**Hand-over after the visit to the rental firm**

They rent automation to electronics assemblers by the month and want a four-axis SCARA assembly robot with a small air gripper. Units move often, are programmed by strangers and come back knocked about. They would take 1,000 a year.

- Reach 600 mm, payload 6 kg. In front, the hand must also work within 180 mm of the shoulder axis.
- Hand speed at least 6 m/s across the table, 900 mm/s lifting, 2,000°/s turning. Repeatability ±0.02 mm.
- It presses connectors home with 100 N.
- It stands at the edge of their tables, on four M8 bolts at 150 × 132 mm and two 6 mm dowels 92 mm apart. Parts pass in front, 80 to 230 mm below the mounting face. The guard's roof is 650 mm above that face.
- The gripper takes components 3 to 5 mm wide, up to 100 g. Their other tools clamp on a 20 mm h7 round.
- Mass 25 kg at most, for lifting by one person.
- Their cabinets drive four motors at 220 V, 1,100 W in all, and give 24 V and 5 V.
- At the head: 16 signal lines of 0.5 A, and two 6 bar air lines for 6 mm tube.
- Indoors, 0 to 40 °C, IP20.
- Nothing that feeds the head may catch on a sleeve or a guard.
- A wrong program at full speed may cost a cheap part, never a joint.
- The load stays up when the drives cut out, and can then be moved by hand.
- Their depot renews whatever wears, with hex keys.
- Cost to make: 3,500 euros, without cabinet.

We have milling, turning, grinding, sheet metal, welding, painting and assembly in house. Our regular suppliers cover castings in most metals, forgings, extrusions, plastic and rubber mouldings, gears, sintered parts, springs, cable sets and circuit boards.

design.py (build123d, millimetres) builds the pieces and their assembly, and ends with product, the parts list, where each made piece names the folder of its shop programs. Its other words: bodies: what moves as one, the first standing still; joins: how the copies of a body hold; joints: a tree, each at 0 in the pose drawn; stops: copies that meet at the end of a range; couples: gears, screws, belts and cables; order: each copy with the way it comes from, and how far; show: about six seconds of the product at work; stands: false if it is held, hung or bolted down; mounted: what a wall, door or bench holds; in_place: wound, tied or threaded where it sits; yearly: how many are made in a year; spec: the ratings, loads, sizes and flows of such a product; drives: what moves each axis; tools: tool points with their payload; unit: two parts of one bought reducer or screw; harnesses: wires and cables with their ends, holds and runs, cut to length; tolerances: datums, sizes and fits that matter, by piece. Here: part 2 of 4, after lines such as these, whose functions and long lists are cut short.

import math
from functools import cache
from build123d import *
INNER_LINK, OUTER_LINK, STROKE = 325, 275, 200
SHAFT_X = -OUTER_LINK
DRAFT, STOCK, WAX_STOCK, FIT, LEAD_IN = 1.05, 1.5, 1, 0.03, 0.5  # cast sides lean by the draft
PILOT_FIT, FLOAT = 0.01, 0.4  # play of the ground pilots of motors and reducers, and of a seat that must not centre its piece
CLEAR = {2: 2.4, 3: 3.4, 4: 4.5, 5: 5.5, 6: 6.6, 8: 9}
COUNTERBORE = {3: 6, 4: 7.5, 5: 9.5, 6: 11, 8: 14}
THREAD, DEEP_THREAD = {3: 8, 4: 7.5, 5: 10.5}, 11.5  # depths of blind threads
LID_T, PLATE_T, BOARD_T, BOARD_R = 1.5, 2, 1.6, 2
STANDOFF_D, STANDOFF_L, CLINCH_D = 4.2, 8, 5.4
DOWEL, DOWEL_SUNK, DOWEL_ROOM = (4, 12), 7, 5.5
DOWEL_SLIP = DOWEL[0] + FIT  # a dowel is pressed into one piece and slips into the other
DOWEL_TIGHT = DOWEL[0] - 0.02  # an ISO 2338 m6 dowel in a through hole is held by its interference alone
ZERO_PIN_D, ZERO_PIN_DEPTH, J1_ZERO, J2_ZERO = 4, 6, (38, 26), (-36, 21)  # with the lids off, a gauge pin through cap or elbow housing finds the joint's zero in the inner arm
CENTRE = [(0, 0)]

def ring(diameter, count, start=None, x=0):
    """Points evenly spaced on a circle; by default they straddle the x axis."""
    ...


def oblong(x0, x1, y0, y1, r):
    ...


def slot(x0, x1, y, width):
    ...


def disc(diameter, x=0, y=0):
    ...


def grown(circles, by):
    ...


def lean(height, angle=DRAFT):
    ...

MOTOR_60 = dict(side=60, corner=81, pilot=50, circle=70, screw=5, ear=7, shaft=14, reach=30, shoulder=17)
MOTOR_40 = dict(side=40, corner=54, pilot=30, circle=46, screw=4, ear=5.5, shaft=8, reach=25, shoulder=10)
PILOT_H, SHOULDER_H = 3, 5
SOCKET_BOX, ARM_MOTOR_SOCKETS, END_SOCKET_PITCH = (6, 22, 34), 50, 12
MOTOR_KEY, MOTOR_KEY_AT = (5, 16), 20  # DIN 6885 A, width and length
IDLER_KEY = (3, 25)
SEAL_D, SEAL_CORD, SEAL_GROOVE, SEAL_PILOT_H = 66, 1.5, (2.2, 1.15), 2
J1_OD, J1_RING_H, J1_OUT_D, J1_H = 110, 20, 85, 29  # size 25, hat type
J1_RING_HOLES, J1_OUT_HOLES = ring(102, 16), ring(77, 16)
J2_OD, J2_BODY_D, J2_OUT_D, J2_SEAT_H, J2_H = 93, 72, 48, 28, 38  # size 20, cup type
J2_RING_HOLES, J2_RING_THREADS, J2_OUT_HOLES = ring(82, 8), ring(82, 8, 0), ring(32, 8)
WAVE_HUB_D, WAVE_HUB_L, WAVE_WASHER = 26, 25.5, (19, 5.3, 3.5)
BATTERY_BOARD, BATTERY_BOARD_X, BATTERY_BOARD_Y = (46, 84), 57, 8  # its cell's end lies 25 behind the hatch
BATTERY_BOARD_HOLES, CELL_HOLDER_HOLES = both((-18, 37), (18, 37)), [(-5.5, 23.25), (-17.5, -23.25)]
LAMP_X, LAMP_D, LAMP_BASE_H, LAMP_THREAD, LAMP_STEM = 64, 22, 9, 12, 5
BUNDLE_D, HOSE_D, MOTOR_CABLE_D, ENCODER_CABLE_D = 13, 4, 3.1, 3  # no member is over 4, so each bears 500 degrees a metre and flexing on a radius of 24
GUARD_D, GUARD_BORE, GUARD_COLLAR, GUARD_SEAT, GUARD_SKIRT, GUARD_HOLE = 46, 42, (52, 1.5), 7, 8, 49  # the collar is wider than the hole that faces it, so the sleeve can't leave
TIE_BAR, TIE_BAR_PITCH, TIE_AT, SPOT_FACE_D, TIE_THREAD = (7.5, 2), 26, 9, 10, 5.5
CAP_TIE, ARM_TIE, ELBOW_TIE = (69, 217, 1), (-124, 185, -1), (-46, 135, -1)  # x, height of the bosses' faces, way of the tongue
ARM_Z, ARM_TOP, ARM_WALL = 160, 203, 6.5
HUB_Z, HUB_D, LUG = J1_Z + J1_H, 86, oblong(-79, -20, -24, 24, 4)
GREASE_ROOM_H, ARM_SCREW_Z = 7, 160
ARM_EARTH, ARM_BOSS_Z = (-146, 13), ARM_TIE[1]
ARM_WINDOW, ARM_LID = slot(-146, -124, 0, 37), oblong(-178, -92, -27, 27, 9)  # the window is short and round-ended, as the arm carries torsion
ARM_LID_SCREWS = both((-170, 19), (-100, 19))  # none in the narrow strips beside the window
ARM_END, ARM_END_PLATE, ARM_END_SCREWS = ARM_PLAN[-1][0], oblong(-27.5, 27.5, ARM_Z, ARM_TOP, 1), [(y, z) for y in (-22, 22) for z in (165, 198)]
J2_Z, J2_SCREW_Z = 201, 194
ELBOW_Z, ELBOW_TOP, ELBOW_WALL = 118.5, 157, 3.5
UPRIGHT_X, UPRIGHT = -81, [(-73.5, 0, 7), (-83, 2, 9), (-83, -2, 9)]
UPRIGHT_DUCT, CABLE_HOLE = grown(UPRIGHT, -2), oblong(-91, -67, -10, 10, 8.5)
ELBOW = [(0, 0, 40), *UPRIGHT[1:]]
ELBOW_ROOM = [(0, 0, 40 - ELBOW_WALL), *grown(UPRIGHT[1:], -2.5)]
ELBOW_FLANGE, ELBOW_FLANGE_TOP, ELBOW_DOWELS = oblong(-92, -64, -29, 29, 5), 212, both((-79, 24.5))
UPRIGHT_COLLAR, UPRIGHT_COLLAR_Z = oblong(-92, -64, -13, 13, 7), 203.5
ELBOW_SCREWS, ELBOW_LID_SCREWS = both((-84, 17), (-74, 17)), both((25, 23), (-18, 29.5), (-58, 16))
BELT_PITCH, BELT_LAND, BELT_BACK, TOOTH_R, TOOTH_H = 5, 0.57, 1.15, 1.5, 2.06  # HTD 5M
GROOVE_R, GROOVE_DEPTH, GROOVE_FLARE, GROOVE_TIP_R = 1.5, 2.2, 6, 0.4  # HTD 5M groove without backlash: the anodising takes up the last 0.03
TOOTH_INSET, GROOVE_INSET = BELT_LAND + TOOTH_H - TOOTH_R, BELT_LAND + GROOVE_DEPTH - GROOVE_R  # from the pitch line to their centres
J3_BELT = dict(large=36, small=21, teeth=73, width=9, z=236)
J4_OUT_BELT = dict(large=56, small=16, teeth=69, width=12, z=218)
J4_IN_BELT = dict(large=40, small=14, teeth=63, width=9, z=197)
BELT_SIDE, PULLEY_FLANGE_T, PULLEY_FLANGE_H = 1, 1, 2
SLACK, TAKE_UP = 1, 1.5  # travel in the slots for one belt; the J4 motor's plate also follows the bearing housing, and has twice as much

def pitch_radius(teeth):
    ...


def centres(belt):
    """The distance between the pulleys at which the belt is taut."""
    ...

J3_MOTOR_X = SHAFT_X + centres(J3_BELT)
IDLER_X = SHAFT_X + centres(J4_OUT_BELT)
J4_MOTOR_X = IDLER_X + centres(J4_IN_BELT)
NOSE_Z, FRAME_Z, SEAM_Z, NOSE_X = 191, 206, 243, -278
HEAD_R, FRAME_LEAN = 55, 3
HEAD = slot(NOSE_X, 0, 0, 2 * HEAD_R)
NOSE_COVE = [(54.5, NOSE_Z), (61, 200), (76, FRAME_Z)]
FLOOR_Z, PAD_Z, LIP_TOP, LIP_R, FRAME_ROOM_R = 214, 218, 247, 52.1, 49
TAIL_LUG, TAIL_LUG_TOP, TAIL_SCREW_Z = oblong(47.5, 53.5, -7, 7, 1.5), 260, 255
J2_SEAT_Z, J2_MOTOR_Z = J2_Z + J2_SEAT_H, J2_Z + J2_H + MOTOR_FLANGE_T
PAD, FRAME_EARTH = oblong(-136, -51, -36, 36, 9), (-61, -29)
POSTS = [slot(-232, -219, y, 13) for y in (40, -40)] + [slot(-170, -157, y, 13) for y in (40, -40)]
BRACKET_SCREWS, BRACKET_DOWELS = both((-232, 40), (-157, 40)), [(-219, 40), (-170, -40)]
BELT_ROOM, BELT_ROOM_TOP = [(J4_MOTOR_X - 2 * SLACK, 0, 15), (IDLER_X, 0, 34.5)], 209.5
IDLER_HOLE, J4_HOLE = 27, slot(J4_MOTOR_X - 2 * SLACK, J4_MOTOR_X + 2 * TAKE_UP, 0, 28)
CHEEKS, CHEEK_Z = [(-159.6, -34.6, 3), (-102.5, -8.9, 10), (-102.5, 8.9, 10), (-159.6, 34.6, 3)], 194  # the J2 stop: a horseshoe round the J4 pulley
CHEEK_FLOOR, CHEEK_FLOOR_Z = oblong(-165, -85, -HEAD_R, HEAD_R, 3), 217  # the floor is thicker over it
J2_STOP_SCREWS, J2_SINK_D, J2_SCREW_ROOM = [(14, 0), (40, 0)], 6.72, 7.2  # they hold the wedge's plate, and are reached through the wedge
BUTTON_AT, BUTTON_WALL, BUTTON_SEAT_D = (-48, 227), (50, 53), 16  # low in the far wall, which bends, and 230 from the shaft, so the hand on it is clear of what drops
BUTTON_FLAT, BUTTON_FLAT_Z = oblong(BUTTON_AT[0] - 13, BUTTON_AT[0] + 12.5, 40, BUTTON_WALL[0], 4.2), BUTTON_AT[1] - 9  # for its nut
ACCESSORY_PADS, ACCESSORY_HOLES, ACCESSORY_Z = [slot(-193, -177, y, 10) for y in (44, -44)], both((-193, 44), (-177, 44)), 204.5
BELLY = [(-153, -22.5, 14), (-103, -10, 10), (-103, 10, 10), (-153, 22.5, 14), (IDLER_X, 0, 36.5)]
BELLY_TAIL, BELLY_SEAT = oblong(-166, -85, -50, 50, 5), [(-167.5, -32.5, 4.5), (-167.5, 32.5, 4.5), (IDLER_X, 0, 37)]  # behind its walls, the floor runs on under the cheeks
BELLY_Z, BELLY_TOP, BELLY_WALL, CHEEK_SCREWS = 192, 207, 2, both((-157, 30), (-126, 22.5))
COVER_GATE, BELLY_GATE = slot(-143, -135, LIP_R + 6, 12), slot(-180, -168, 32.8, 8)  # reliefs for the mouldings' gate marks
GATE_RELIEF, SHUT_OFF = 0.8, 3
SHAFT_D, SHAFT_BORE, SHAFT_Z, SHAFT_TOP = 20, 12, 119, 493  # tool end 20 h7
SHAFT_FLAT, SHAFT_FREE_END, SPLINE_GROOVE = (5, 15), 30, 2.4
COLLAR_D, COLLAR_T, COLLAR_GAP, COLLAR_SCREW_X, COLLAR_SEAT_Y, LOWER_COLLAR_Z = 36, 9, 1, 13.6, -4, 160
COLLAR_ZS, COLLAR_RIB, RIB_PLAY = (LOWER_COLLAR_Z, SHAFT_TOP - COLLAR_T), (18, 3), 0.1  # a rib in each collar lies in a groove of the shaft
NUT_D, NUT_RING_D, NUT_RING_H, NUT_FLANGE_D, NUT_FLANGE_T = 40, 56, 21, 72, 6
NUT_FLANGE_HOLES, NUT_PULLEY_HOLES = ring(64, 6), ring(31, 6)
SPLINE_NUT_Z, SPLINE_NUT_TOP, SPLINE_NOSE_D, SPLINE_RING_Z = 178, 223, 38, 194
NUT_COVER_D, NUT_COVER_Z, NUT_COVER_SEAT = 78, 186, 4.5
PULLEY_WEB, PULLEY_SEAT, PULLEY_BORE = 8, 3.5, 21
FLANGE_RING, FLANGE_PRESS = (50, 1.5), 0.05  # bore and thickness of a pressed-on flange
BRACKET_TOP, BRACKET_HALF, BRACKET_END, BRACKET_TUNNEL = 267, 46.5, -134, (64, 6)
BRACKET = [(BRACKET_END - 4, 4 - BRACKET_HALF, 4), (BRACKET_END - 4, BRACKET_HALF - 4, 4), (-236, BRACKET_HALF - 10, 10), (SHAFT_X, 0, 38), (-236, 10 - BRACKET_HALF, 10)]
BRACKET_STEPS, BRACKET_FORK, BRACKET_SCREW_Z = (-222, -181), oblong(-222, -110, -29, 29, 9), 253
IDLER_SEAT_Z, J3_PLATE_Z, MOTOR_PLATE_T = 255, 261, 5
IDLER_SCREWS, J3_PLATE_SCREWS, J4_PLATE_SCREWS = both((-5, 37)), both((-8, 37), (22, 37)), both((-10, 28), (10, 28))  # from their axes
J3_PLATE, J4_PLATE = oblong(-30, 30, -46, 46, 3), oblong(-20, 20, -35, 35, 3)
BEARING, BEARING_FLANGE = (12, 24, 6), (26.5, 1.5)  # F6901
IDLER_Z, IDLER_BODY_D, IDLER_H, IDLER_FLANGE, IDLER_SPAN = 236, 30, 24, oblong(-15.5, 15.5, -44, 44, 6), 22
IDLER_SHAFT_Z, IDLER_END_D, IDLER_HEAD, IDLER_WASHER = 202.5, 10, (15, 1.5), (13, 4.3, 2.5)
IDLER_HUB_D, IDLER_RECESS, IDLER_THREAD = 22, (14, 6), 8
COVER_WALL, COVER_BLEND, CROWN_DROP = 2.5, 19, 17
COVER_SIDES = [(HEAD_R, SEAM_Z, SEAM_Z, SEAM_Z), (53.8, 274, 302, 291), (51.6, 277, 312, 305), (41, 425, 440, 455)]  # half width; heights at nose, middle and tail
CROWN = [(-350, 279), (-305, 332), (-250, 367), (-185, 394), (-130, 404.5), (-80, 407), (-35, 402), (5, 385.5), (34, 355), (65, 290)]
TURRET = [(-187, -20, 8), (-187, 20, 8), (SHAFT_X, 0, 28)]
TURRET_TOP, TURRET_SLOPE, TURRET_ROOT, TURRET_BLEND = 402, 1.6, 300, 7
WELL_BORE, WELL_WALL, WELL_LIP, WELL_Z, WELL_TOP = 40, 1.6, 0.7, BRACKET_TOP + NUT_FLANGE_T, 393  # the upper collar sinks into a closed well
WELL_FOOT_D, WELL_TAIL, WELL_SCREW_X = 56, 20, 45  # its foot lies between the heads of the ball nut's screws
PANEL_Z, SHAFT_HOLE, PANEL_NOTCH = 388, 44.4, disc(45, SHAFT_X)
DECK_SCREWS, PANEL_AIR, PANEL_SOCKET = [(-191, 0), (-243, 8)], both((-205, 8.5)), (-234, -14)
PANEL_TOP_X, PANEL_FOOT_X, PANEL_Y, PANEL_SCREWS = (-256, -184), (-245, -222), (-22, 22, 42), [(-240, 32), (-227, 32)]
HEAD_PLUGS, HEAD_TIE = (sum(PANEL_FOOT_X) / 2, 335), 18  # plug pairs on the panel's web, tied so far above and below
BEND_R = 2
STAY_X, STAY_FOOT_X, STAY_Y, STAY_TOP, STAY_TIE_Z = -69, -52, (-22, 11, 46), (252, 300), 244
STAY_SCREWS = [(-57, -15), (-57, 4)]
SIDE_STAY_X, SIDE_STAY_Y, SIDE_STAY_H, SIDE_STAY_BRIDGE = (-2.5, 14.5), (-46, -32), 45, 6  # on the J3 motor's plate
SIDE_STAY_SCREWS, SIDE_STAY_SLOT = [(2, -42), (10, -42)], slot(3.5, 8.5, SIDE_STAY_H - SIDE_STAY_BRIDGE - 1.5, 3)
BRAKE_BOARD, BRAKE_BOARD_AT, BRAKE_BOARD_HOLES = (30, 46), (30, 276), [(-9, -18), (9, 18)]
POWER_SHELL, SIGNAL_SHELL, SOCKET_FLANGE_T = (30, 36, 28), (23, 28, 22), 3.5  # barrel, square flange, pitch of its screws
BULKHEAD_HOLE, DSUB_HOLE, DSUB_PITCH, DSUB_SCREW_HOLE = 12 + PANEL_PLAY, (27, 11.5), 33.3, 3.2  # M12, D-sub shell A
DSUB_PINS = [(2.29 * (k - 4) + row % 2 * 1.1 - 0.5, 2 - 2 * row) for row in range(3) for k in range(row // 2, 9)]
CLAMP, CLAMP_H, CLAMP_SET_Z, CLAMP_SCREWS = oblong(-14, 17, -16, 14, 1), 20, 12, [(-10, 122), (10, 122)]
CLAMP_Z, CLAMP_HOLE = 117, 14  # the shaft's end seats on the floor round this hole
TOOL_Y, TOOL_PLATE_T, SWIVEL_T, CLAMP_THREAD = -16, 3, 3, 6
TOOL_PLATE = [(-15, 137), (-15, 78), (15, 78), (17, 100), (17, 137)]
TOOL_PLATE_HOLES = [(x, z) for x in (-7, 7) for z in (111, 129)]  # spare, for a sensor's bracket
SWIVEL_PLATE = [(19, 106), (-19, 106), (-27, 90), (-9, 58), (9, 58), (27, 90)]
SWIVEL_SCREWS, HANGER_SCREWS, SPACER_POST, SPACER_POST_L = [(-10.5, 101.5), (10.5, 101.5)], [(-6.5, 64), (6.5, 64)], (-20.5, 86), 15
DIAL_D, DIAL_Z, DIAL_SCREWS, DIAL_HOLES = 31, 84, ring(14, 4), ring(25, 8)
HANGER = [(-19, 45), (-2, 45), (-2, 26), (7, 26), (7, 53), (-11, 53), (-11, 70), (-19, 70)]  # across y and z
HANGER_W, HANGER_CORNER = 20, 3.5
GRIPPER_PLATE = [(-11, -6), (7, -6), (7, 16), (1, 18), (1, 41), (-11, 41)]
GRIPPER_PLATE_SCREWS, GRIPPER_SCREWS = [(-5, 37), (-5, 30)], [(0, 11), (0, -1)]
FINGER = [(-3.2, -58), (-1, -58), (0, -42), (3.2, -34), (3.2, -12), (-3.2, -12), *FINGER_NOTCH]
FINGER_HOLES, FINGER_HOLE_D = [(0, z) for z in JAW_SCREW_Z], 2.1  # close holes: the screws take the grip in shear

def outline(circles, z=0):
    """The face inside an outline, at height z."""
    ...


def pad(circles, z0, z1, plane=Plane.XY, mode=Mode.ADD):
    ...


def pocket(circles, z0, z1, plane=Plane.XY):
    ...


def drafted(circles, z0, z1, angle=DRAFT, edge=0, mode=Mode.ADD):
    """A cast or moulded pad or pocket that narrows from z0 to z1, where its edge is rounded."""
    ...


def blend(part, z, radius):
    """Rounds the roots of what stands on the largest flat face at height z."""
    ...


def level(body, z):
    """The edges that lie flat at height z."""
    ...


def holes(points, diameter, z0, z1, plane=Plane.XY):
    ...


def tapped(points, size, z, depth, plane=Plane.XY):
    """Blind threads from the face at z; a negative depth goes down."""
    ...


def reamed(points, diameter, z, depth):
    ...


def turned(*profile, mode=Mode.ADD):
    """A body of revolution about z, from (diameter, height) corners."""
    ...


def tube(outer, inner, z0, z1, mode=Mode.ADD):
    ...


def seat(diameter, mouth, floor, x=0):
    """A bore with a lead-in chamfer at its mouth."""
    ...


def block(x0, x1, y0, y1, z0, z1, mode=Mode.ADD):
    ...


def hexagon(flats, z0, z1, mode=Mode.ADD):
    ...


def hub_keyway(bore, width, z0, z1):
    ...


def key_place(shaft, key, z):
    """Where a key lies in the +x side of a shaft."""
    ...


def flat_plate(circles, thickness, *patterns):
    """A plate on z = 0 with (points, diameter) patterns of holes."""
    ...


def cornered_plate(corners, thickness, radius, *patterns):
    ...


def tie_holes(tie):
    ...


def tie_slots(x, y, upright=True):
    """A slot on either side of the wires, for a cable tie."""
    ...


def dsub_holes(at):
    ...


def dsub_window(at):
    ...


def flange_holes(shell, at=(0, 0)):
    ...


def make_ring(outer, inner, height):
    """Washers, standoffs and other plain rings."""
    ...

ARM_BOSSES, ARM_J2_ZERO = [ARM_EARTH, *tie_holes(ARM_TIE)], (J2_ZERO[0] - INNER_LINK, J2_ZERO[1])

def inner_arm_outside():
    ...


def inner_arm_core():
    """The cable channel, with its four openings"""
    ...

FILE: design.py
def make_inner_arm():
    elbow_holes = [(x - INNER_LINK, y) for x, y in J2_OUT_HOLES]
    with BuildPart() as arm:
        add(inner_arm_outside())
        add(inner_arm_core(), mode=Mode.SUBTRACT)
        split(bisect_by=Plane.XY.offset(HUB_Z))
        split(bisect_by=Plane.XY.offset(ARM_TOP), keep=Keep.BOTTOM)
        split(bisect_by=Plane.YZ.offset(ARM_END))
        tapped(ARM_END_SCREWS, 3, ARM_END, THREAD[3], Plane.YZ)
        seat(SEAL_D, HUB_Z, HUB_Z + GREASE_ROOM_H)
        holes(J1_OUT_HOLES, CLEAR[4], HUB_Z, ARM_SCREW_Z)
        holes(J1_OUT_HOLES, COUNTERBORE[4], ARM_SCREW_Z, ARM_TOP)
        seat(GUARD_D, ARM_TOP, ARM_TOP - ARM_WALL - 1)
        seat(GUARD_D, ARM_Z, J2_SCREW_Z, -INNER_LINK)
        seat(J2_OUT_D, ARM_TOP, J2_Z, -INNER_LINK)
        holes(elbow_holes, CLEAR[6], J2_SCREW_Z, J2_Z)
        reamed([J1_ZERO], ZERO_PIN_D, ARM_TOP, -ZERO_PIN_DEPTH)
        reamed([ARM_J2_ZERO], ZERO_PIN_D, ARM_Z, ZERO_PIN_DEPTH)
        holes(ARM_LID_SCREWS, 3, ARM_Z, ARM_Z + ARM_WALL + 1)
        holes(ARM_BOSSES, SPOT_FACE_D, ARM_BOSS_Z - 2, ARM_BOSS_Z)
        tapped(ARM_BOSSES[1:], 3, ARM_BOSS_Z, TIE_THREAD)
        tapped([ARM_EARTH], 4, ARM_BOSS_Z, THREAD[4])
    return arm.part


def make_arm_lid():
    return flat_plate(ARM_LID, LID_T, (ARM_LID_SCREWS, CLEAR[3]))


def make_arm_end_plate():
    return flat_plate(ARM_END_PLATE, LID_T, (ARM_END_SCREWS, CLEAR[3]))


def elbow_outside():
    with BuildPart() as housing:
        pad(ELBOW, ELBOW_Z - WAX_STOCK, ELBOW_TOP)
        fillet(level(housing.part, ELBOW_TOP), 2)
        pad(UPRIGHT, ELBOW_TOP - 4, FRAME_Z)
        pad(UPRIGHT_COLLAR, UPRIGHT_COLLAR_Z, FRAME_Z)
        pad(ELBOW_FLANGE, FRAME_Z, ELBOW_FLANGE_TOP + WAX_STOCK)
    return housing.part


def elbow_inside():
    ceiling = ELBOW_TOP - ELBOW_WALL
    with BuildPart() as room:
        pad(ELBOW_ROOM, ELBOW_Z - WAX_STOCK, ceiling)
        fillet(level(room.part, ceiling), 1.5)
        holes(ELBOW_LID_SCREWS, 8, ELBOW_Z - WAX_STOCK, ceiling)
        for x, y in [*tie_holes(ELBOW_TIE), J2_ZERO]:
            pocket([(x, y, 4), (x, 2 * y, 4)], ELBOW_TIE[1], ceiling)
        pad(disc(GUARD_HOLE), ceiling, ELBOW_TOP)
        drafted(disc(14, UPRIGHT[0][0] + 1), ceiling - 0.5, ceiling + 5, 35)  # a ramp where the harness turns into the upright
        pad(UPRIGHT_DUCT, ELBOW_Z - WAX_STOCK, ELBOW_FLANGE_TOP + WAX_STOCK)
    return room.part


def make_elbow_housing():
    with BuildPart() as housing:
        add(elbow_outside())
        add(elbow_inside(), mode=Mode.SUBTRACT)
        split(bisect_by=Plane.XY.offset(ELBOW_Z))
        split(bisect_by=Plane.XY.offset(ELBOW_FLANGE_TOP), keep=Keep.BOTTOM)
        holes(ELBOW_SCREWS, 4, FRAME_Z, ELBOW_FLANGE_TOP)
        holes(ELBOW_DOWELS, DOWEL_SLIP, FRAME_Z, ELBOW_FLANGE_TOP)
        holes([J2_ZERO], ZERO_PIN_D, ELBOW_TIE[1], ELBOW_TOP)
        tapped(ELBOW_LID_SCREWS, 3, ELBOW_Z, THREAD[3])
        tapped(tie_holes(ELBOW_TIE), 3, ELBOW_TIE[1], TIE_THREAD)
    return housing.part


def make_elbow_lid():
    return flat_plate(ELBOW, LID_T, (ELBOW_LID_SCREWS, CLEAR[3]))


# ---------------------------------------------------------------- Outer arm
J4_SCREWS = [(J4_MOTOR_X + x, y) for x, y in J4_PLATE_SCREWS]


def frame_casting():
    with BuildPart() as underside:  # flat, and swelling in a cove to the round nose
        block(NOSE_X - 90, 70, -90, 90, FRAME_Z, LIP_TOP)
        with BuildSketch(Plane.XZ.shift_origin((NOSE_X, 0, 0))):
            with BuildLine():
                ThreePointArc(*NOSE_COVE)
                Polyline(NOSE_COVE[-1], (0, FRAME_Z), (0, NOSE_Z), NOSE_COVE[0])
            make_face()
        revolve(axis=Axis((NOSE_X, 0, 0), (0, 0, 1)))
    with BuildPart() as frame:
        drafted(HEAD, LIP_TOP, NOSE_Z, FRAME_LEAN, edge=3)
        add(underside.part, mode=Mode.INTERSECT)
        for boss in ACCESSORY_PADS:
            drafted(boss, FRAME_Z, ACCESSORY_Z - 1, 5)
        drafted(grown(CHEEKS, STOCK), FRAME_Z, CHEEK_Z - STOCK)
        with BuildPart(mode=Mode.SUBTRACT):
            drafted(slot(NOSE_X, 0, 0, 2 * FRAME_ROOM_R), LIP_TOP, FLOOR_Z, edge=2)
            drafted(disc(2 * FRAME_ROOM_R + 2), FLOOR_Z, J2_SEAT_Z + STOCK, mode=Mode.SUBTRACT)
            drafted(oblong(-32, 5, -HEAD_R, HEAD_R, 3), FLOOR_Z, J2_SEAT_Z + STOCK, mode=Mode.SUBTRACT)
            drafted(grown(PAD, -1), FLOOR_Z, PAD_Z + 1, 3, mode=Mode.SUBTRACT)
            drafted(CHEEK_FLOOR, FLOOR_Z, CHEEK_FLOOR_Z, 30, mode=Mode.SUBTRACT)
            for (x1, y, r), (x0, _, _) in POSTS:
                drafted(oblong(x0 - r, x1 + r, *sorted((y - math.copysign(r, y), 1.5 * y)), r - 0.5), FLOOR_Z, SEAM_Z + STOCK, mode=Mode.SUBTRACT)
        drafted(TAIL_LUG, LIP_TOP, TAIL_LUG_TOP)
        drafted(oblong(47.1, 51, -7.4, 7.4, 1.9), J2_SEAT_Z, LIP_TOP)
        drafted(disc(J2_BODY_D - 2 * STOCK), J2_SEAT_Z + STOCK, FRAME_Z, mode=Mode.SUBTRACT)
        drafted(disc(NUT_RING_D - 2 * STOCK, SHAFT_X), NOSE_Z, FLOOR_Z, mode=Mode.SUBTRACT)
        drafted(disc(NUT_FLANGE_D - 2 * STOCK, SHAFT_X), NOSE_Z, SPLINE_RING_Z + NUT_FLANGE_T - STOCK, edge=2, mode=Mode.SUBTRACT)
        drafted(grown(BELT_ROOM, 0.3), NOSE_Z, BELT_ROOM_TOP, edge=1.5, mode=Mode.SUBTRACT)
    return frame.part


def post_top(post):
    """What the cutter clears to face a post."""
    (x1, y, r), (x0, _, _) = post
    return oblong(x0 - r - 6, x1 + r + 6, *sorted((math.copysign(31, y), math.copysign(FRAME_ROOM_R - 0.5, y))), 6.5)


def make_frame():
    with BuildPart() as frame:
        add(frame_casting())
        with BuildSketch(Plane.XY.offset(SEAM_Z)):  # rebate for the cover
            add(outline(grown(HEAD, 2)))
            add(outline(grown(HEAD, LIP_R - HEAD_R)), mode=Mode.SUBTRACT)
        extrude(amount=TAIL_LUG_TOP - SEAM_Z, mode=Mode.SUBTRACT)
        holes([(0, TAIL_SCREW_Z)], 3, LIP_R, 45, Plane.YZ)
        pocket(COVER_GATE, SEAM_Z, SEAM_Z - GATE_RELIEF)
        # J2 reducer and the stop's cheeks
        pocket(disc(J2_OD + 0.8), J2_SEAT_Z, SEAM_Z)
        seat(J2_BODY_D, J2_SEAT_Z, FRAME_Z)
        tapped(J2_RING_HOLES, 5, J2_SEAT_Z, -DEEP_THREAD)
        pocket(grown(CHEEKS, 2 * STOCK), NOSE_Z, CHEEK_Z)
        extrude(outline(grown(CHEEKS, 2 * STOCK), CHEEK_Z) - outline(CHEEKS, CHEEK_Z), amount=FRAME_Z - CHEEK_Z, dir=(0, 0, 1), mode=Mode.SUBTRACT)
        tapped(CHEEK_SCREWS, 3, CHEEK_Z, TIE_THREAD)
        for place in J2_SEATS:
            holes(J2_STOP_SCREWS, 3, -PLATE_T, -PLATE_T - 12, Plane(place * Rot(-90, 0, 0)))  # through to the belt's room
        # nut bracket
        for post in POSTS:
            pocket(post_top(post), SEAM_Z, LIP_TOP)
        tapped(BRACKET_SCREWS, 5, SEAM_Z, -DEEP_THREAD)
        reamed(BRACKET_DOWELS, DOWEL[0], SEAM_Z, -DOWEL_SUNK)
        # J4 drive, elbow housing and cable bracket
        pocket(PAD, PAD_Z, PAD_Z + 3)
        holes([(IDLER_X, 0)], IDLER_HOLE, BELT_ROOM_TOP, FLOOR_Z)
        pocket(J4_HOLE, NOSE_Z, PAD_Z)
        tapped([*J4_SCREWS, *STAY_SCREWS, FRAME_EARTH], 4, PAD_Z, -THREAD[4])
        pocket(CABLE_HOLE, ELBOW_FLANGE_TOP, PAD_Z)
        holes(ELBOW_DOWELS, DOWEL_TIGHT, ELBOW_FLANGE_TOP, PAD_Z)
        holes(ELBOW_SCREWS, CLEAR[4], ELBOW_FLANGE_TOP, PAD_Z)
        pocket(grown(ELBOW_FLANGE, 0.4), FRAME_Z, ELBOW_FLANGE_TOP)
        # brake release button
        pocket(BUTTON_FLAT, BUTTON_FLAT_Z, LIP_TOP)
        holes([BUTTON_AT], BUTTON_SEAT_D, -HEAD_R, -BUTTON_WALL[1], Plane.XZ)
        holes([BUTTON_AT], BULKHEAD_HOLE, -HEAD_R, -BUTTON_WALL[0], Plane.XZ)
        # spline nut, belly cover and accessory holes
        pocket(disc(NUT_FLANGE_D + 0.6, SHAFT_X), NOSE_Z, SPLINE_RING_Z + NUT_FLANGE_T)
        seat(NUT_RING_D, SPLINE_RING_Z + NUT_FLANGE_T, FLOOR_Z, SHAFT_X)
        holes([(SHAFT_X + x, y) for x, y in NUT_FLANGE_HOLES], 4, SPLINE_RING_Z, FLOOR_Z)
        pocket(BELLY_SEAT, NOSE_Z, BELLY_TOP)
        pocket(BELLY_GATE, BELLY_TOP, BELLY_TOP + GATE_RELIEF)
        for boss in ACCESSORY_PADS:
            pocket(grown(boss, 1), ACCESSORY_Z - 2, ACCESSORY_Z)
        holes(ACCESSORY_HOLES, 4, ACCESSORY_Z, FLOOR_Z + 1)
    return frame.part


def cover_line(half, nose, middle, tail):
    """A line round the cover's sides that arches from nose to tail."""
    def on(x, y):
        u = (2 * x - NOSE_X) / (2 * HEAD_R - NOSE_X)
        return Vector(x, y, middle + u * (tail - nose) / 2 + u * u * ((tail + nose) / 2 - middle))
    steps, edges = range(13), []
    turns = [math.pi * k / steps[-1] for k in steps]
    for x0, x1, side in ((0, NOSE_X, 1), (NOSE_X, 0, -1)):
        onward = (on(x0 + side, 0) - on(x0 - side, 0)) * (half * turns[1] / 2)
        end = [on(x0 + side * half * math.sin(a), -side * half * math.cos(a)) for a in turns]
        edges.append(Edge.make_spline(end, [onward, -onward], parameters=list(steps), scale=False))
        edges.append(Edge.make_spline([on(x, side * half) for x in (x0, (x0 + x1) / 2, x1)], parameters=[0, 1, 2]))
    return Wire(edges)


def cover_dome(wall):
    """The cover's body, less a wall: leaning sides with an arched bevel at the waist, under an arched crown."""
    crown, drop = Edge.make_spline([(x, 0, z) for x, z in CROWN]), CROWN_DROP + 1.2 * wall
    with BuildPart() as dome:
        add(Solid.make_loft([cover_line(half - wall, *heights) for half, *heights in COVER_SIDES], ruled=True))
        with BuildSketch(Plane(crown @ 0, x_dir=(0, 1, 0), z_dir=crown % 0)):
            with BuildLine():
                ThreePointArc((-60, -drop), (0, -wall), (60, -drop))
                Polyline((60, -drop), (60, 160), (-60, 160), (-60, -drop))
            make_face()
        sweep(path=crown, mode=Mode.SUBTRACT)
        fillet(dome.faces().sort_by(Axis.Z)[-1].edges(), COVER_BLEND - wall)
    return dome.part


def cover_moulding():
    deck = PANEL_Z + COVER_WALL
    root = grown(TURRET, lean(TURRET_TOP - TURRET_ROOT))
    openings = [disc(SHAFT_HOLE, SHAFT_X), [(*p, 9) for p in PANEL_AIR],
                oblong(PANEL_SOCKET[0] - 20, PANEL_SOCKET[0] + 23, PANEL_SOCKET[1] - 6, PANEL_SOCKET[1] + 6, 3),
                *[disc(CLEAR[4] + 0.5, *p) for p in DECK_SCREWS]]
    with BuildPart() as cover:
        add(cover_dome(0))
        drafted(root, TURRET_ROOT, TURRET_TOP + 1)
        fillet(cover.edges(Select.NEW), TURRET_BLEND)
        with Locations(Pos(SHAFT_X, 0, TURRET_TOP) * Rot(0, TURRET_SLOPE, 0) * Pos(33, 0, 5)):
            Box(132, 70, 10, mode=Mode.SUBTRACT)
        with BuildPart(mode=Mode.SUBTRACT) as core:
            add(cover_dome(COVER_WALL))
            drafted(grown(root, -COVER_WALL), TURRET_ROOT, TURRET_TOP + 1)
            fillet(core.edges(Select.NEW), TURRET_BLEND + COVER_WALL)
            block(SHAFT_X - 40, -178.7, -40, 40, PANEL_Z, TURRET_TOP + 2, Mode.SUBTRACT)
        drafted(grown(TURRET, -2.2), TURRET_TOP + 1, deck, 1.5, edge=1, mode=Mode.SUBTRACT)  # sunk deck
        for opening in openings:
            drafted(opening, deck, PANEL_Z, 3, mode=Mode.SUBTRACT)
    return cover.part


def make_cover():
    with BuildPart() as cover:
        add(cover_moulding())
        holes([(0, TAIL_SCREW_Z)], 4, HEAD_R + 1, LIP_R - 2, Plane.YZ)
    return cover.part


def make_belly_cover():
    with BuildPart() as belly:
        drafted(BELLY, BELLY_TOP, BELLY_Z, edge=3)
        drafted(grown(BELLY, -BELLY_WALL), BELLY_TOP, BELLY_Z + BELLY_WALL, edge=1, mode=Mode.SUBTRACT)
        drafted(BELLY_TAIL, BELLY_TOP, CHEEK_Z, SHUT_OFF, mode=Mode.SUBTRACT)
        for point in CHEEK_SCREWS:
            drafted(disc(CLEAR[3] + 0.4, *point), BELLY_Z, CHEEK_Z, 3, mode=Mode.SUBTRACT)
    return belly.part


def make_shaft_guard():
    """A well from the cover's deck down to the ball nut, which shuts belts and wiring off from the shaft's opening"""
    mouth, foot_top = WELL_BORE + 2 * WELL_WALL, WELL_Z + WELL_WALL
    with BuildPart() as guard:
        drafted(grown(disc(mouth), lean(WELL_TOP - WELL_Z)), WELL_Z, WELL_TOP)
        drafted(disc(WELL_FOOT_D), WELL_Z, foot_top, SHUT_OFF)
        drafted(slot(0, WELL_SCREW_X, 0, WELL_TAIL), WELL_Z, foot_top, SHUT_OFF)
        blend(guard, foot_top, 0.8)
        drafted(grown(disc(WELL_BORE), lean(WELL_TOP - WELL_Z)), WELL_Z, WELL_TOP, mode=Mode.SUBTRACT)
        fillet(level(guard.part, WELL_TOP), WELL_LIP)
        drafted(disc(SPOT_FACE_D + 2 * WELL_WALL, WELL_SCREW_X), WELL_Z, BRACKET_TOP, SHUT_OFF)
        drafted(disc(SPOT_FACE_D, WELL_SCREW_X), foot_top, BRACKET_TOP + PLATE_T, SHUT_OFF, 0.5, Mode.SUBTRACT)
        drafted(disc(CLEAR[4] + 0.5, WELL_SCREW_X), BRACKET_TOP + PLATE_T, BRACKET_TOP, SHUT_OFF, mode=Mode.SUBTRACT)
    return guard.part


NUT_COVER_H = SPLINE_RING_Z - NUT_COVER_Z
NUT_COVER_OUTSIDE = [(NUT_COVER_D - 4, 0), (NUT_COVER_D, 2), (NUT_COVER_D, 4.4), (NUT_FLANGE_D, 4.4), (NUT_FLANGE_D, NUT_COVER_H - LEAD_IN), (NUT_FLANGE_D - 1, NUT_COVER_H)]
NUT_COVER_BORE = SPLINE_NOSE_D + 2


def make_nut_cover():
    with BuildPart() as cover:
        turned(*NUT_COVER_OUTSIDE, (NUT_COVER_BORE, NUT_COVER_H), (NUT_COVER_BORE, 0))
        holes(NUT_FLANGE_HOLES, CLEAR[4], 0, NUT_COVER_H)
        holes(NUT_FLANGE_HOLES, COUNTERBORE[4], 0, NUT_COVER_SEAT)
    return cover.part


def make_nut_bracket():
    with BuildPart() as bracket:
        pad(BRACKET, SEAM_Z, BRACKET_TOP)
        block(*BRACKET_STEPS, -50, 50, IDLER_SEAT_Z, BRACKET_TOP, Mode.SUBTRACT)
        block(BRACKET_STEPS[1], BRACKET_END, -50, 50, J3_PLATE_Z, BRACKET_TOP, Mode.SUBTRACT)
        pocket(BRACKET_FORK, SEAM_Z, BRACKET_TOP)
        block(SHAFT_X - 50, BRACKET_END, -BRACKET_TUNNEL[0] / 2, BRACKET_TUNNEL[0] / 2, SEAM_Z, SEAM_Z + BRACKET_TUNNEL[1], Mode.SUBTRACT)
        seat(NUT_RING_D + FLOAT, BRACKET_TOP, SEAM_Z, SHAFT_X)  # the shaft centres the ball nut, whose screws are tightened last
        tapped([(SHAFT_X + x, y) for x, y in [*NUT_FLANGE_HOLES, (WELL_SCREW_X, 0)]] + PANEL_SCREWS, 4, BRACKET_TOP, -THREAD[4])
        holes(BRACKET_SCREWS, CLEAR[5], SEAM_Z, BRACKET_TOP)
        holes(BRACKET_SCREWS, COUNTERBORE[5], BRACKET_SCREW_Z, BRACKET_TOP)
        reamed(BRACKET_DOWELS, DOWEL_SLIP, SEAM_Z, DOWEL_ROOM)
        holes([(IDLER_X + x, y) for x, y in IDLER_SCREWS], 5, SEAM_Z, IDLER_SEAT_Z)
        tapped([(J3_MOTOR_X + x, y) for x, y in J3_PLATE_SCREWS], 4, J3_PLATE_Z, -THREAD[4])
    return bracket.part


def tension_slots(points, size, belts=1):
    return [slot(x - belts * TAKE_UP, x + belts * SLACK, y, CLEAR[size]) for x, y in points]


def motor_plate(shape, motor, slots, *more):
    with BuildPart() as plate:
        add(flat_plate(shape, MOTOR_PLATE_T, (CENTRE, motor["pilot"] + 0.3), (ring(motor["circle"], 4), motor["screw"]), *more))
        for opening in slots:
            pocket(opening, 0, MOTOR_PLATE_T)
    return plate.part


def make_j3_motor_plate():
    return motor_plate(J3_PLATE, MOTOR_60, tension_slots(J3_PLATE_SCREWS, 4), (SIDE_STAY_SCREWS, 3))


def make_j4_motor_plate():
    return motor_plate(J4_PLATE, MOTOR_40, tension_slots(J4_PLATE_SCREWS, 4, belts=2))


def pulley_diameter(teeth):
    return round(2 * (pitch_radius(teeth) - BELT_LAND), 2)


def face_width(belt):
    return belt["width"] + 2 * BELT_SIDE


def flange_diameter(teeth):
    return round(pulley_diameter(teeth) + 2 * PULLEY_FLANGE_H)


def toothed(teeth, bore, z0, z1, start=0):
    """A pulley's rim: round-bottomed grooves with flared flanks and rounded tips."""
    centre, rim = pitch_radius(teeth) - GROOVE_INSET, pulley_diameter(teeth) / 2
    groove = outline([(centre, 0, GROOVE_R), (centre + 2, 0, GROOVE_R + 2 * math.sin(math.radians(GROOVE_FLARE)))])
    with BuildSketch(Plane.XY.offset(z0)) as wheel:
        with Locations(Rot(0, 0, start)):
            Circle(rim)
        with PolarLocations(0, teeth, start):
            add(groove, mode=Mode.SUBTRACT)
        fillet([v for v in wheel.vertices() if math.hypot(v.X, v.Y) > rim - 0.01], GROOVE_TIP_R)
        Circle(bore / 2, mode=Mode.SUBTRACT)
    extrude(wheel.sketch, amount=z1 - z0, dir=(0, 0, 1))


def nut_pulley(belt, flanged=False):
    """A pulley that caps the end of a nut, its outer face on z = 0"""
    low = PULLEY_FLANGE_T * flanged
    high = low + face_width(belt)
    top = high + FLANGE_RING[1] * flanged
    with BuildPart() as pulley:
        toothed(belt["large"], PULLEY_BORE, low, high)
        if flanged:
            tube(flange_diameter(belt["large"]), PULLEY_BORE, 0, low)
            tube(FLANGE_RING[0] + FLANGE_PRESS, PULLEY_BORE, high, top)
        seat(NUT_D, top, PULLEY_WEB)
        holes(NUT_PULLEY_HOLES, CLEAR[4], 0, PULLEY_WEB)
        holes(NUT_PULLEY_HOLES, COUNTERBORE[4], 0, PULLEY_WEB - PULLEY_SEAT)
    return pulley.part


def make_screw_nut_pulley():  # it guides the belt, so the motor's pulley needs no flange and drops straight in
    return nut_pulley(J3_BELT, flanged=True)


def make_pulley_flange():
    return make_ring(flange_diameter(J3_BELT["large"]), *FLANGE_RING)


def make_spline_nut_pulley():
    return nut_pulley(J4_OUT_BELT)


IDLER_PULLEY_Z = J4_IN_BELT["z"] - BELT_SIDE
PINION_Z = J4_OUT_BELT["z"] - BELT_SIDE - PULLEY_FLANGE_T
IDLER_PULLEY_H = PINION_Z - IDLER_PULLEY_Z


def make_intermediate_pulley():
    with BuildPart() as pulley:
        toothed(J4_IN_BELT["large"], IDLER_END_D, 0, face_width(J4_IN_BELT))
        tube(IDLER_HUB_D, IDLER_END_D, 0, IDLER_PULLEY_H)
        holes(CENTRE, IDLER_RECESS[0], 0, IDLER_RECESS[1])
        hub_keyway(IDLER_END_D, IDLER_KEY[0], 0, IDLER_PULLEY_H)
    return pulley.part


IDLER_SHOULDER = IDLER_Z - IDLER_SHAFT_Z
IDLER_NECK, IDLER_KEY_AT = IDLER_SHOULDER + IDLER_SPAN, 17
IDLER_SHAFT = [(IDLER_END_D - 1, 0), (IDLER_END_D - 0.02, LEAD_IN), (IDLER_END_D - 0.02, IDLER_SHOULDER + 0.5), (BEARING[0] - 0.8, IDLER_SHOULDER + 0.5),
               (BEARING[0], IDLER_SHOULDER + 1.2), (BEARING[0], IDLER_NECK), (IDLER_HEAD[0], IDLER_NECK), (IDLER_HEAD[0], IDLER_NECK + IDLER_HEAD[1])]
IDLER_SPACER = (IDLER_HEAD[0], BEARING[0] + 0.2, IDLER_SPAN - 2 * BEARING[2])


def make_intermediate_shaft():
    with BuildPart() as shaft:
        turned((0, 0), *IDLER_SHAFT, (0, IDLER_SHAFT[-1][1]))
        tapped(CENTRE, 4, 0, IDLER_THREAD)
        add(key_place(IDLER_END_D, IDLER_KEY, IDLER_KEY_AT) * make_key(*IDLER_KEY), mode=Mode.SUBTRACT)
    return shaft.part


def make_intermediate_washer():
    return make_ring(*IDLER_WASHER)


def make_bearing_spacer():
    return make_ring(*IDLER_SPACER)


HOUSING_FACES = (BEARING_FLANGE[1] + 0.2, IDLER_SPAN - BEARING_FLANGE[1])


def make_bearing_housing():
    with BuildPart() as housing:
        pad(disc(IDLER_BODY_D), HOUSING_FACES[0], IDLER_H)
        pad(IDLER_FLANGE, IDLER_SEAT_Z - IDLER_Z, IDLER_H)
        holes(CENTRE, BEARING_FLANGE[0] + 0.5, HOUSING_FACES[1], IDLER_H)
        seat(BEARING[1], *HOUSING_FACES)
        seat(BEARING[1], *HOUSING_FACES[::-1])
        for opening in tension_slots(IDLER_SCREWS, 5):
            pocket(opening, 0, IDLER_H)
    return housing.part


RIB_Z = ((COLLAR_T - COLLAR_RIB[1]) / 2, (COLLAR_T + COLLAR_RIB[1]) / 2)

def make_stop_collar():
    """One of a collar's two like halves: a screw's seat at one end, a thread at the other."""
    across = Plane(origin=(COLLAR_SCREW_X, 0, COLLAR_T / 2), x_dir=(1, 0, 0), z_dir=(0, 1, 0))
    with BuildPart() as collar:
        tube(COLLAR_D, SHAFT_D, 0, COLLAR_T)
        chamfer(collar.edges().filter_by(GeomType.CIRCLE), LEAD_IN)
        tube(SHAFT_D, COLLAR_RIB[0], *RIB_Z)
        split(bisect_by=Plane.XZ.offset(COLLAR_GAP / 2))
        pocket(slot(0, COLLAR_D, 0, COUNTERBORE[3]), -COLLAR_D, COLLAR_SEAT_Y, across)
        holes(CENTRE, CLEAR[3], COLLAR_SEAT_Y, 0, across)
        holes([(-2 * COLLAR_SCREW_X, 0)], 3, 0, -COLLAR_D, across)
    return collar.part


def folded(*corners):
    """The section of a bent sheet along a line of corners."""
    with BuildSketch() as section:
        with BuildLine():
            FilletPolyline(*corners, radius=BEND_R + PLATE_T / 2)
        trace(line_width=PLATE_T)
    return section.sketch


PANEL_WAIST_Z = (350, 375)
PANEL_SLOTS = [s for side in (1, -1) for s in tie_slots(HEAD_PLUGS[0], HEAD_PLUGS[1] + side * HEAD_TIE)]


def make_user_panel():
    half = PLATE_T / 2
    section = folded((PANEL_Y[0], PANEL_Z - half), (PANEL_Y[1] + half, PANEL_Z - half), (PANEL_Y[1] + half, BRACKET_TOP + half), (PANEL_Y[2], BRACKET_TOP + half))
    with BuildPart() as panel:
        extrude(Plane.YZ.offset(PANEL_TOP_X[0]) * section, amount=PANEL_TOP_X[1] - PANEL_TOP_X[0], dir=(1, 0, 0))
        with BuildSketch(Plane.XZ):
            for top, foot in zip(PANEL_TOP_X, PANEL_FOOT_X):
                Polygon((top, BRACKET_TOP), (foot, BRACKET_TOP), (foot, PANEL_WAIST_Z[0]), (top, PANEL_WAIST_Z[1]), align=None)
        extrude(amount=60, both=True, mode=Mode.SUBTRACT)
        holes(PANEL_AIR, BULKHEAD_HOLE, PANEL_Z - PLATE_T, PANEL_Z)
        holes(dsub_holes(PANEL_SOCKET), DSUB_SCREW_HOLE, PANEL_Z - PLATE_T, PANEL_Z)
        pocket(dsub_window(PANEL_SOCKET), PANEL_Z - PLATE_T, PANEL_Z)
        pocket(PANEL_NOTCH, PANEL_Z - PLATE_T, PANEL_Z)
        holes(DECK_SCREWS, CLINCH_D, PANEL_Z - PLATE_T, PANEL_Z)
        holes(PANEL_SCREWS, CLEAR[4], BRACKET_TOP, BRACKET_TOP + PLATE_T)
        for tie_slot in PANEL_SLOTS:
            pocket(tie_slot, -PANEL_Y[1], -PANEL_Y[1] - PLATE_T, Plane.XZ)
    return panel.part


STAY_STANDOFFS = [(BRAKE_BOARD_AT[0] + y, BRAKE_BOARD_AT[1] + z) for y, z in BRAKE_BOARD_HOLES]
STAY_SLOTS = [[(y, STAY_TIE_Z + 1.5, 1.5), (y, STAY_TIE_Z - 1.5, 1.5)] for y in (-6, 6)]


def make_cable_bracket():
    half = PLATE_T / 2
    section = folded((STAY_FOOT_X, PAD_Z + half), (STAY_X + half, PAD_Z + half), (STAY_X + half, STAY_TOP[1]))
    with BuildPart() as bracket:
        extrude(Plane.XZ.offset(-STAY_Y[0]) * section, amount=STAY_Y[2] - STAY_Y[0], dir=(0, 1, 0))
        block(STAY_X, STAY_FOOT_X, STAY_Y[0], STAY_Y[1], *STAY_TOP, Mode.SUBTRACT)
        holes(STAY_SCREWS, CLEAR[4], PAD_Z, PAD_Z + PLATE_T)
        holes(STAY_STANDOFFS, STANDOFF_D, STAY_X, STAY_X + PLATE_T, Plane.YZ)
        for tie_slot in STAY_SLOTS:
            pocket(tie_slot, STAY_X, STAY_X + PLATE_T, Plane.YZ)
    return bracket.part


def make_tie_bracket():
    half = PLATE_T / 2
    section = folded((SIDE_STAY_Y[0], half), (SIDE_STAY_Y[1] - half, half), (SIDE_STAY_Y[1] - half, SIDE_STAY_H))
    with BuildPart() as bracket:
        extrude(Plane.YZ.offset(SIDE_STAY_X[0]) * section, amount=SIDE_STAY_X[1] - SIDE_STAY_X[0], dir=(1, 0, 0))
        holes(SIDE_STAY_SCREWS, CLEAR[3], 0, PLATE_T)
        pocket(SIDE_STAY_SLOT, -SIDE_STAY_Y[1], PLATE_T - SIDE_STAY_Y[1], Plane.XZ)
    return bracket.part


def bare_board(size, mounting_holes, *more):
    return flat_plate(oblong(-size[0] / 2, size[0] / 2, -size[1] / 2, size[1] / 2, BOARD_R), BOARD_T, (mounting_holes, 3.2), *more)


def make_battery_board():
    return bare_board(BATTERY_BOARD, BATTERY_BOARD_HOLES, (CELL_HOLDER_HOLES, 2.65))


def make_brake_board():
    return bare_board(BRAKE_BOARD, BRAKE_BOARD_HOLES)


# ---------------------------------------------------------------- Tool
def make_tool_clamp():
    with BuildPart() as clamp:
        pad(CLAMP, 0, CLAMP_H)
        seat(SHAFT_D, CLAMP_H, SHAFT_Z - CLAMP_Z)
        holes(CENTRE, CLAMP_HOLE, 0, CLAMP_H)
        holes([(0, CLAMP_SET_Z)], 5, 0, 20, Plane.YZ)  # set screw on the shaft's flat
        tapped([(x, z - CLAMP_Z) for x, z in CLAMP_SCREWS], 3, -TOOL_Y, -CLAMP_THREAD, Plane.XZ)
    return clamp.part


def make_tool_plate():
    return cornered_plate(TOOL_PLATE, TOOL_PLATE_T, 1.5, (CLAMP_SCREWS + TOOL_PLATE_HOLES, CLEAR[3]), (SWIVEL_SCREWS, 3))


DIAL_SCREWS_AT = [(x, DIAL_Z + z) for x, z in DIAL_SCREWS]


def make_carrier_plate():
    return cornered_plate(SWIVEL_PLATE, SWIVEL_T, 2, ([*SWIVEL_SCREWS, *HANGER_SCREWS, SPACER_POST], CLEAR[3]), (DIAL_SCREWS_AT, 2))


def make_index_disc():  # fixed to the carrier
    return flat_plate(disc(DIAL_D), LID_T, (DIAL_SCREWS, CLEAR[2]), (DIAL_HOLES, 2))


def hanger_side():
    with BuildSketch() as side:
        Polygon(*HANGER, align=None)
        fillet([v for v in side.vertices() if (round(v.X), round(v.Y)) in (HANGER[1], HANGER[5])], HANGER_CORNER)
    return side.face()


def make_gripper_hanger():
    with BuildPart() as hanger:
        extrude(Plane.YZ * hanger_side(), amount=HANGER_W / 2, both=True)
        holes(HANGER_SCREWS, 3, -HANGER[0][0], -HANGER[5][0], Plane.XZ)
        holes(GRIPPER_PLATE_SCREWS, 3, -HANGER[2][0], -HANGER[3][0], Plane.XZ)
    return hanger.part


def make_gripper_plate():
    return cornered_plate(GRIPPER_PLATE, TOOL_PLATE_T, 1, (GRIPPER_PLATE_SCREWS + GRIPPER_SCREWS, CLEAR[3]))


def make_finger():
    return cornered_plate(FINGER, PLATE_T, 0.6, (FINGER_HOLES, FINGER_HOLE_D))


# ---------------------------------------------------------------- Bought units
def make_motor(motor, length, sockets=None):
    """A servo motor's case, its flange face on z = 0, with its sockets, if any, on the +x side."""
    half = motor["side"] / 2
    with BuildPart() as case:
        with BuildSketch():
            Rectangle(motor["side"], motor["side"])
            Circle(motor["corner"] / 2, mode=Mode.INTERSECT)
        extrude(amount=-length)
        chamfer(level(case.part, -length), 1.5)
        for x, y in ring(motor["circle"], 4):
            pocket([(x, y, motor["screw"]), (2 * x, 2 * y, motor["screw"] + 20)], -motor["ear"], -length)
        holes(ring(motor["circle"], 4), CLEAR[motor["screw"]], 0, -motor["ear"])
        turned((0, 0), (motor["pilot"] - PILOT_FIT, 0), (motor["pilot"] - PILOT_FIT, PILOT_H - LEAD_IN), (motor["pilot"] - 1, PILOT_H), (0, PILOT_H))
        holes(CENTRE, motor["shoulder"] + 0.04, PILOT_H, 15 - length)
        holes(CENTRE, 0.6 * motor["side"] + 1, -11.97, 29.97 - length)
        if sockets:
            with Locations((half + SOCKET_BOX[0] / 2, 0, -sockets)):
                Box(*SOCKET_BOX)
    return case.part


def make_rotor(motor, length):
    with BuildPart() as rotor:
        turned((0, 16 - length), (motor["shoulder"], 16 - length), (motor["shoulder"], SHOULDER_H), (motor["shaft"], SHOULDER_H),
               (motor["shaft"], motor["reach"] - LEAD_IN), (motor["shaft"] - 1, motor["reach"]), (0, motor["reach"]))
        pad(disc(0.6 * motor["side"]), -12, 30 - length)
        if motor is MOTOR_60:
            add(key_place(motor["shaft"], MOTOR_KEY, MOTOR_KEY_AT) * make_key(*MOTOR_KEY), mode=Mode.SUBTRACT)
            holes(CENTRE, 5, motor["reach"], motor["reach"] - 12)
        else:
            block(motor["shaft"] / 2 - 0.5, 10, -5, 5, SHOULDER_H + 1, motor["reach"], Mode.SUBTRACT)
    return rotor.part


def seal_groove(z0, way):
    tube(SEAL_D + 2 * SEAL_GROOVE[0], SEAL_D - PILOT_FIT, z0, z0 + way * SEAL_GROOVE[1], Mode.SUBTRACT)


def make_j1_reducer():
    """The flexspline with the outer ring of the crossed roller bearing."""
    with BuildPart() as fixed:
        turned((61, -SEAL_PILOT_H), (SEAL_D - PILOT_FIT, -SEAL_PILOT_H), (SEAL_D - PILOT_FIT, 0), (J1_OD - FIT, 0), (J1_OD - FIT, J1_RING_H),
               (88, J1_RING_H), (88, 16), (94, 16), (94, 8), (88, 8), (88, 2.5), (62, 2.5), (62, J1_H), (61, J1_H))
        seal_groove(0, 1)
        holes(J1_RING_HOLES, CLEAR[4], 0, J1_RING_H)
    return fixed.part


def make_j1_reducer_output():
    """The circular spline with the inner ring of the crossed roller bearing."""
    with BuildPart() as output:
        turned((62.1, 4), (87.94, 4), (87.94, 8.02), (93.94, 8.02), (93.94, 15.98), (87.94, 15.98), (87.94, J1_RING_H), (J1_OUT_D, J1_RING_H), (J1_OUT_D, J1_H),
               (SEAL_D - PILOT_FIT, J1_H), (SEAL_D - PILOT_FIT, J1_H + SEAL_PILOT_H), (62.1, J1_H + SEAL_PILOT_H))
        seal_groove(J1_H, -1)
        holes(J1_OUT_HOLES, 4, J1_H, J1_H - 9)
    return output.part


def make_j2_reducer():
    """The housing with the circular spline; the output face is on z = 0."""
    with BuildPart() as housing:
        turned((54, 5), (J2_BODY_D - FIT, 5), (J2_BODY_D - FIT, J2_SEAT_H), (J2_OD, J2_SEAT_H), (J2_OD, J2_H), (SEAL_D - PILOT_FIT, J2_H),
               (SEAL_D - PILOT_FIT, J2_H + SEAL_PILOT_H), (51.1, J2_H + SEAL_PILOT_H), (51.1, J2_SEAT_H), (54, J2_SEAT_H), (54, 15), (64, 15), (64, 8), (54, 8))
        seal_groove(J2_H, -1)
        holes(J2_RING_HOLES, CLEAR[5], J2_SEAT_H, J2_H)
        holes(J2_RING_THREADS, 5, J2_SEAT_H, J2_H)
    return housing.part


def make_j2_reducer_output():
    """The flexspline cup with the output flange, in its crossed roller bearing."""
    with BuildPart() as output:
        turned((0, 0), (J2_OUT_D - FIT, 0), (J2_OUT_D - FIT, 5), (53.94, 5), (53.94, 8.02), (63.94, 8.02), (63.94, 14.98), (51, 14.98),
               (51, J2_H), (50, J2_H), (50, 14), (0, 14))
        holes(J2_OUT_HOLES, 6, 0, 11)
    return output.part


def make_wave_generator(diameter, z0, z1):
    """Hub, cam and thin bearing, measured from the motor's flange face. The cam is drawn round"""
    end = SHOULDER_H + WAVE_HUB_L
    with BuildPart() as generator:
        tube(WAVE_HUB_D, MOTOR_60["shaft"], SHOULDER_H, max(end, z1))
        tube(diameter, WAVE_HUB_D, z0, z1)
        holes(CENTRE, WAVE_WASHER[0] + 1, end, end + 20)
        hub_keyway(MOTOR_60["shaft"], MOTOR_KEY[0], SHOULDER_H, end)
    return generator.part


def make_spline_shaft():  # its helical ball track is left off
    length = SHAFT_TOP - SHAFT_Z
    with BuildPart() as shaft:
        tube(SHAFT_D - 0.02, SHAFT_BORE, 0, length)
        chamfer(shaft.edges().filter_by(GeomType.CIRCLE), LEAD_IN)
        holes(ring(SHAFT_D + 0.6, 4), SPLINE_GROOVE, SHAFT_FREE_END, length)
        block(SHAFT_D / 2 - 1, SHAFT_D, -10, 10, *SHAFT_FLAT, Mode.SUBTRACT)  # flat, 1 deep
        add(Solid.make_cone(1.5, 0, 1.5, Plane(origin=(0, SHAFT_D / 2, sum(SHAFT_FLAT) / 2), z_dir=(0, -1, 0))), mode=Mode.SUBTRACT)  # conical seat, 3 x 90 degrees
        for z in COLLAR_ZS:
            tube(SHAFT_D, COLLAR_RIB[0] - RIB_PLAY, z - SHAFT_Z + RIB_Z[0] - RIB_PLAY / 2, z - SHAFT_Z + RIB_Z[1] + RIB_PLAY / 2, Mode.SUBTRACT)
    return shaft.part


def make_nut_bearing():
    """The outer ring of a nut's support bearing, its flange's outer face on z = 0."""
    with BuildPart() as outer:
        turned((NUT_D + 0.04, 0), (NUT_FLANGE_D, 0), (NUT_FLANGE_D, NUT_FLANGE_T), (NUT_RING_D - FIT, NUT_FLANGE_T), (NUT_RING_D - FIT, NUT_RING_H),
               (NUT_D + 0.04, NUT_RING_H), (NUT_D + 0.04, NUT_RING_H - 3), (48, NUT_RING_H - 3), (48, 3), (NUT_D + 0.04, 3))
        holes(NUT_FLANGE_HOLES, CLEAR[4], 0, NUT_FLANGE_T)
    return outer.part


def make_nut(length, ring_at, splined):
    """A turning nut: the shaft's buffer meets it at z = 0, and its pulley sits at the other end."""
    with BuildPart() as nut:
        nose = SPLINE_NOSE_D
        turned((SHAFT_D + 0.04, 0), (nose, 0), (nose, ring_at + 0.5), (NUT_D - FIT, ring_at + 0.5),
               (NUT_D - FIT, length), (SHAFT_D + 0.04, length))
        tube(47.94, NUT_D - 1, ring_at + 3.02, ring_at + NUT_RING_H - 3.02)
        holes(NUT_PULLEY_HOLES, 4, length, length - 10)
        if splined:  # the rows of balls
            for point in ring(SHAFT_D + 0.6, 4):
                pad(disc(SPLINE_GROOVE - 0.08, *point), 2.5, length - 2.5)
    return nut.part


def make_flanged_pulley(belt, bore, hub, key=0, set_screw=True, flanged=True):
    """A stock pulley, its hub (diameter, length) above the teeth."""
    teeth, top = belt["small"], face_width(belt) + 2 * PULLEY_FLANGE_T
    with BuildPart() as pulley:
        toothed(teeth, bore, 0, top, belt["teeth"] % 2 * 180 / teeth)
        for z in (0, top - PULLEY_FLANGE_T) if flanged else ():
            tube(flange_diameter(teeth), bore, z, z + PULLEY_FLANGE_T)
        tube(hub[0], bore, top, top + hub[1])
        if key:
            hub_keyway(bore, key, 0, top + hub[1])
        if set_screw:
            holes([(0, top + hub[1] / 2)], 4, 0, hub[0], Plane.YZ)
    return pulley.part


def make_bearing_outer_ring():
    (flange, thick), (_, outer, width) = BEARING_FLANGE, BEARING
    with BuildPart() as race:
        turned((15.86, 0), (flange, 0), (flange, thick), (outer, thick), (outer, width), (15.86, width), (15.86, 4.5), (19, 4.5), (19, 1.5), (15.86, 1.5))
    return race.part


def make_bearing_inner_ring():
    with BuildPart() as race:
        tube(15.8, BEARING[0], 0, BEARING[2])
        tube(18.94, 15, 1.52, 4.48)
    return race.part


def make_belt(belt):
    """Round the large pulley at the origin and the small one toward +x."""
    path = [(centres(belt), 0, pitch_radius(belt["small"])), (0, 0, pitch_radius(belt["large"]))]
    pitch_line = outline(path).outer_wire()
    first = pitch_line.param_at_point((-path[1][2], 0, 0))
    with BuildPart() as band:
        with BuildSketch():
            add(outline(grown(path, BELT_BACK)))
            add(outline(grown(path, -BELT_LAND)), mode=Mode.SUBTRACT)
            along = [(first + k / belt["teeth"]) % 1 for k in range(belt["teeth"])]
            with Locations(*[pitch_line @ t + (pitch_line % t).rotate(Axis.Z, 90) * TOOTH_INSET for t in along]):
                Circle(TOOTH_R)
        extrude(amount=belt["width"])
    return band.part


def make_lamp():
    with BuildPart() as lamp:
        turned((0, -LAMP_STEM), (LAMP_THREAD, -LAMP_STEM), (LAMP_THREAD, 0), (LAMP_D - 1, 0), (LAMP_D - 1, LAMP_BASE_H - 1), (0, LAMP_BASE_H - 1))
    return lamp.part


def make_lamp_lens():
    with BuildPart() as lens:
        pad(disc(LAMP_D), LAMP_BASE_H - 1, LAMP_BASE_H)
        add(Solid.make_sphere(LAMP_D / 2, Plane.XY.offset(LAMP_BASE_H), angle1=0))
    return lens.part


def make_hex_nut(size, flats, height):
    with BuildPart() as nut:
        hexagon(flats, 0, height)
        holes(CENTRE, size, 0, height)
    return nut.part


def make_round_socket(shell, pins):
    """A round panel inlet with pins, as the controller's cable is the live side. Its square flange lies behind the panel, whose front is on z = 0."""
    barrel, half, back = shell[0], shell[1] / 2, -PLATE_T - SOCKET_FLANGE_T
    with BuildPart() as socket:
        turned((0, -13), (barrel - 4, -13), (barrel - 4, -PLATE_T), (barrel, -PLATE_T), (barrel, 18), (barrel - 3, 18), (barrel - 3, 6), (0, 6))
        pad(oblong(-half, half, -half, half, 3), back, -PLATE_T)
        holes(flange_holes(shell), 3, back, -PLATE_T)
        with BuildSketch(Plane.XY.offset(6)), Locations(*pins):
            Circle(0.5)
        extrude(amount=6)
    return socket.part


def make_user_socket():
    """A 26-way D-sub socket, its flange behind the panel, whose front is on z = 0."""
    with BuildPart() as socket:
        pad(oblong(-19.6, 19.6, -6.2, 6.2, 1), -PLATE_T, -PLATE_T - 1)
        pad([(11, 2, 2), (-11, 2, 2), (-10.2, -2, 2), (10.2, -2, 2)], -PLATE_T, 4)
        pad(oblong(-13.5, 13.5, -5, 5, 2), -PLATE_T, -9)
        for point in dsub_holes((0, 0)):
            pad(disc(5.5, *point), -PLATE_T, -7)
        holes(dsub_holes((0, 0)), 3, 0, -7)
        holes(DSUB_PINS, 1, 4, 1)
    return socket.part


def make_jack_screw():
    with BuildPart() as screw:
        hexagon(4.7, 0, 4)
        pad(disc(3), 0, -6)
        holes(CENTRE, 2.5, 4, 0.8)
    return screw.part


def make_bulkhead():
    """A push-in bulkhead union for the user's 6 mm tube in front and the harness's hose behind; the panel's front is on z = 0."""
    with BuildPart() as fitting:
        turned((HOSE_D, -19), (10, -19), (10, -16), (12, -16), (12, 0), (10, 0), (10, 7), (6, 7), (6, -3), (3, -3), (3, -6), (HOSE_D, -6))
        hexagon(14, 0, 4)
        holes(CENTRE, 6, 0, 7)
    return fitting.part
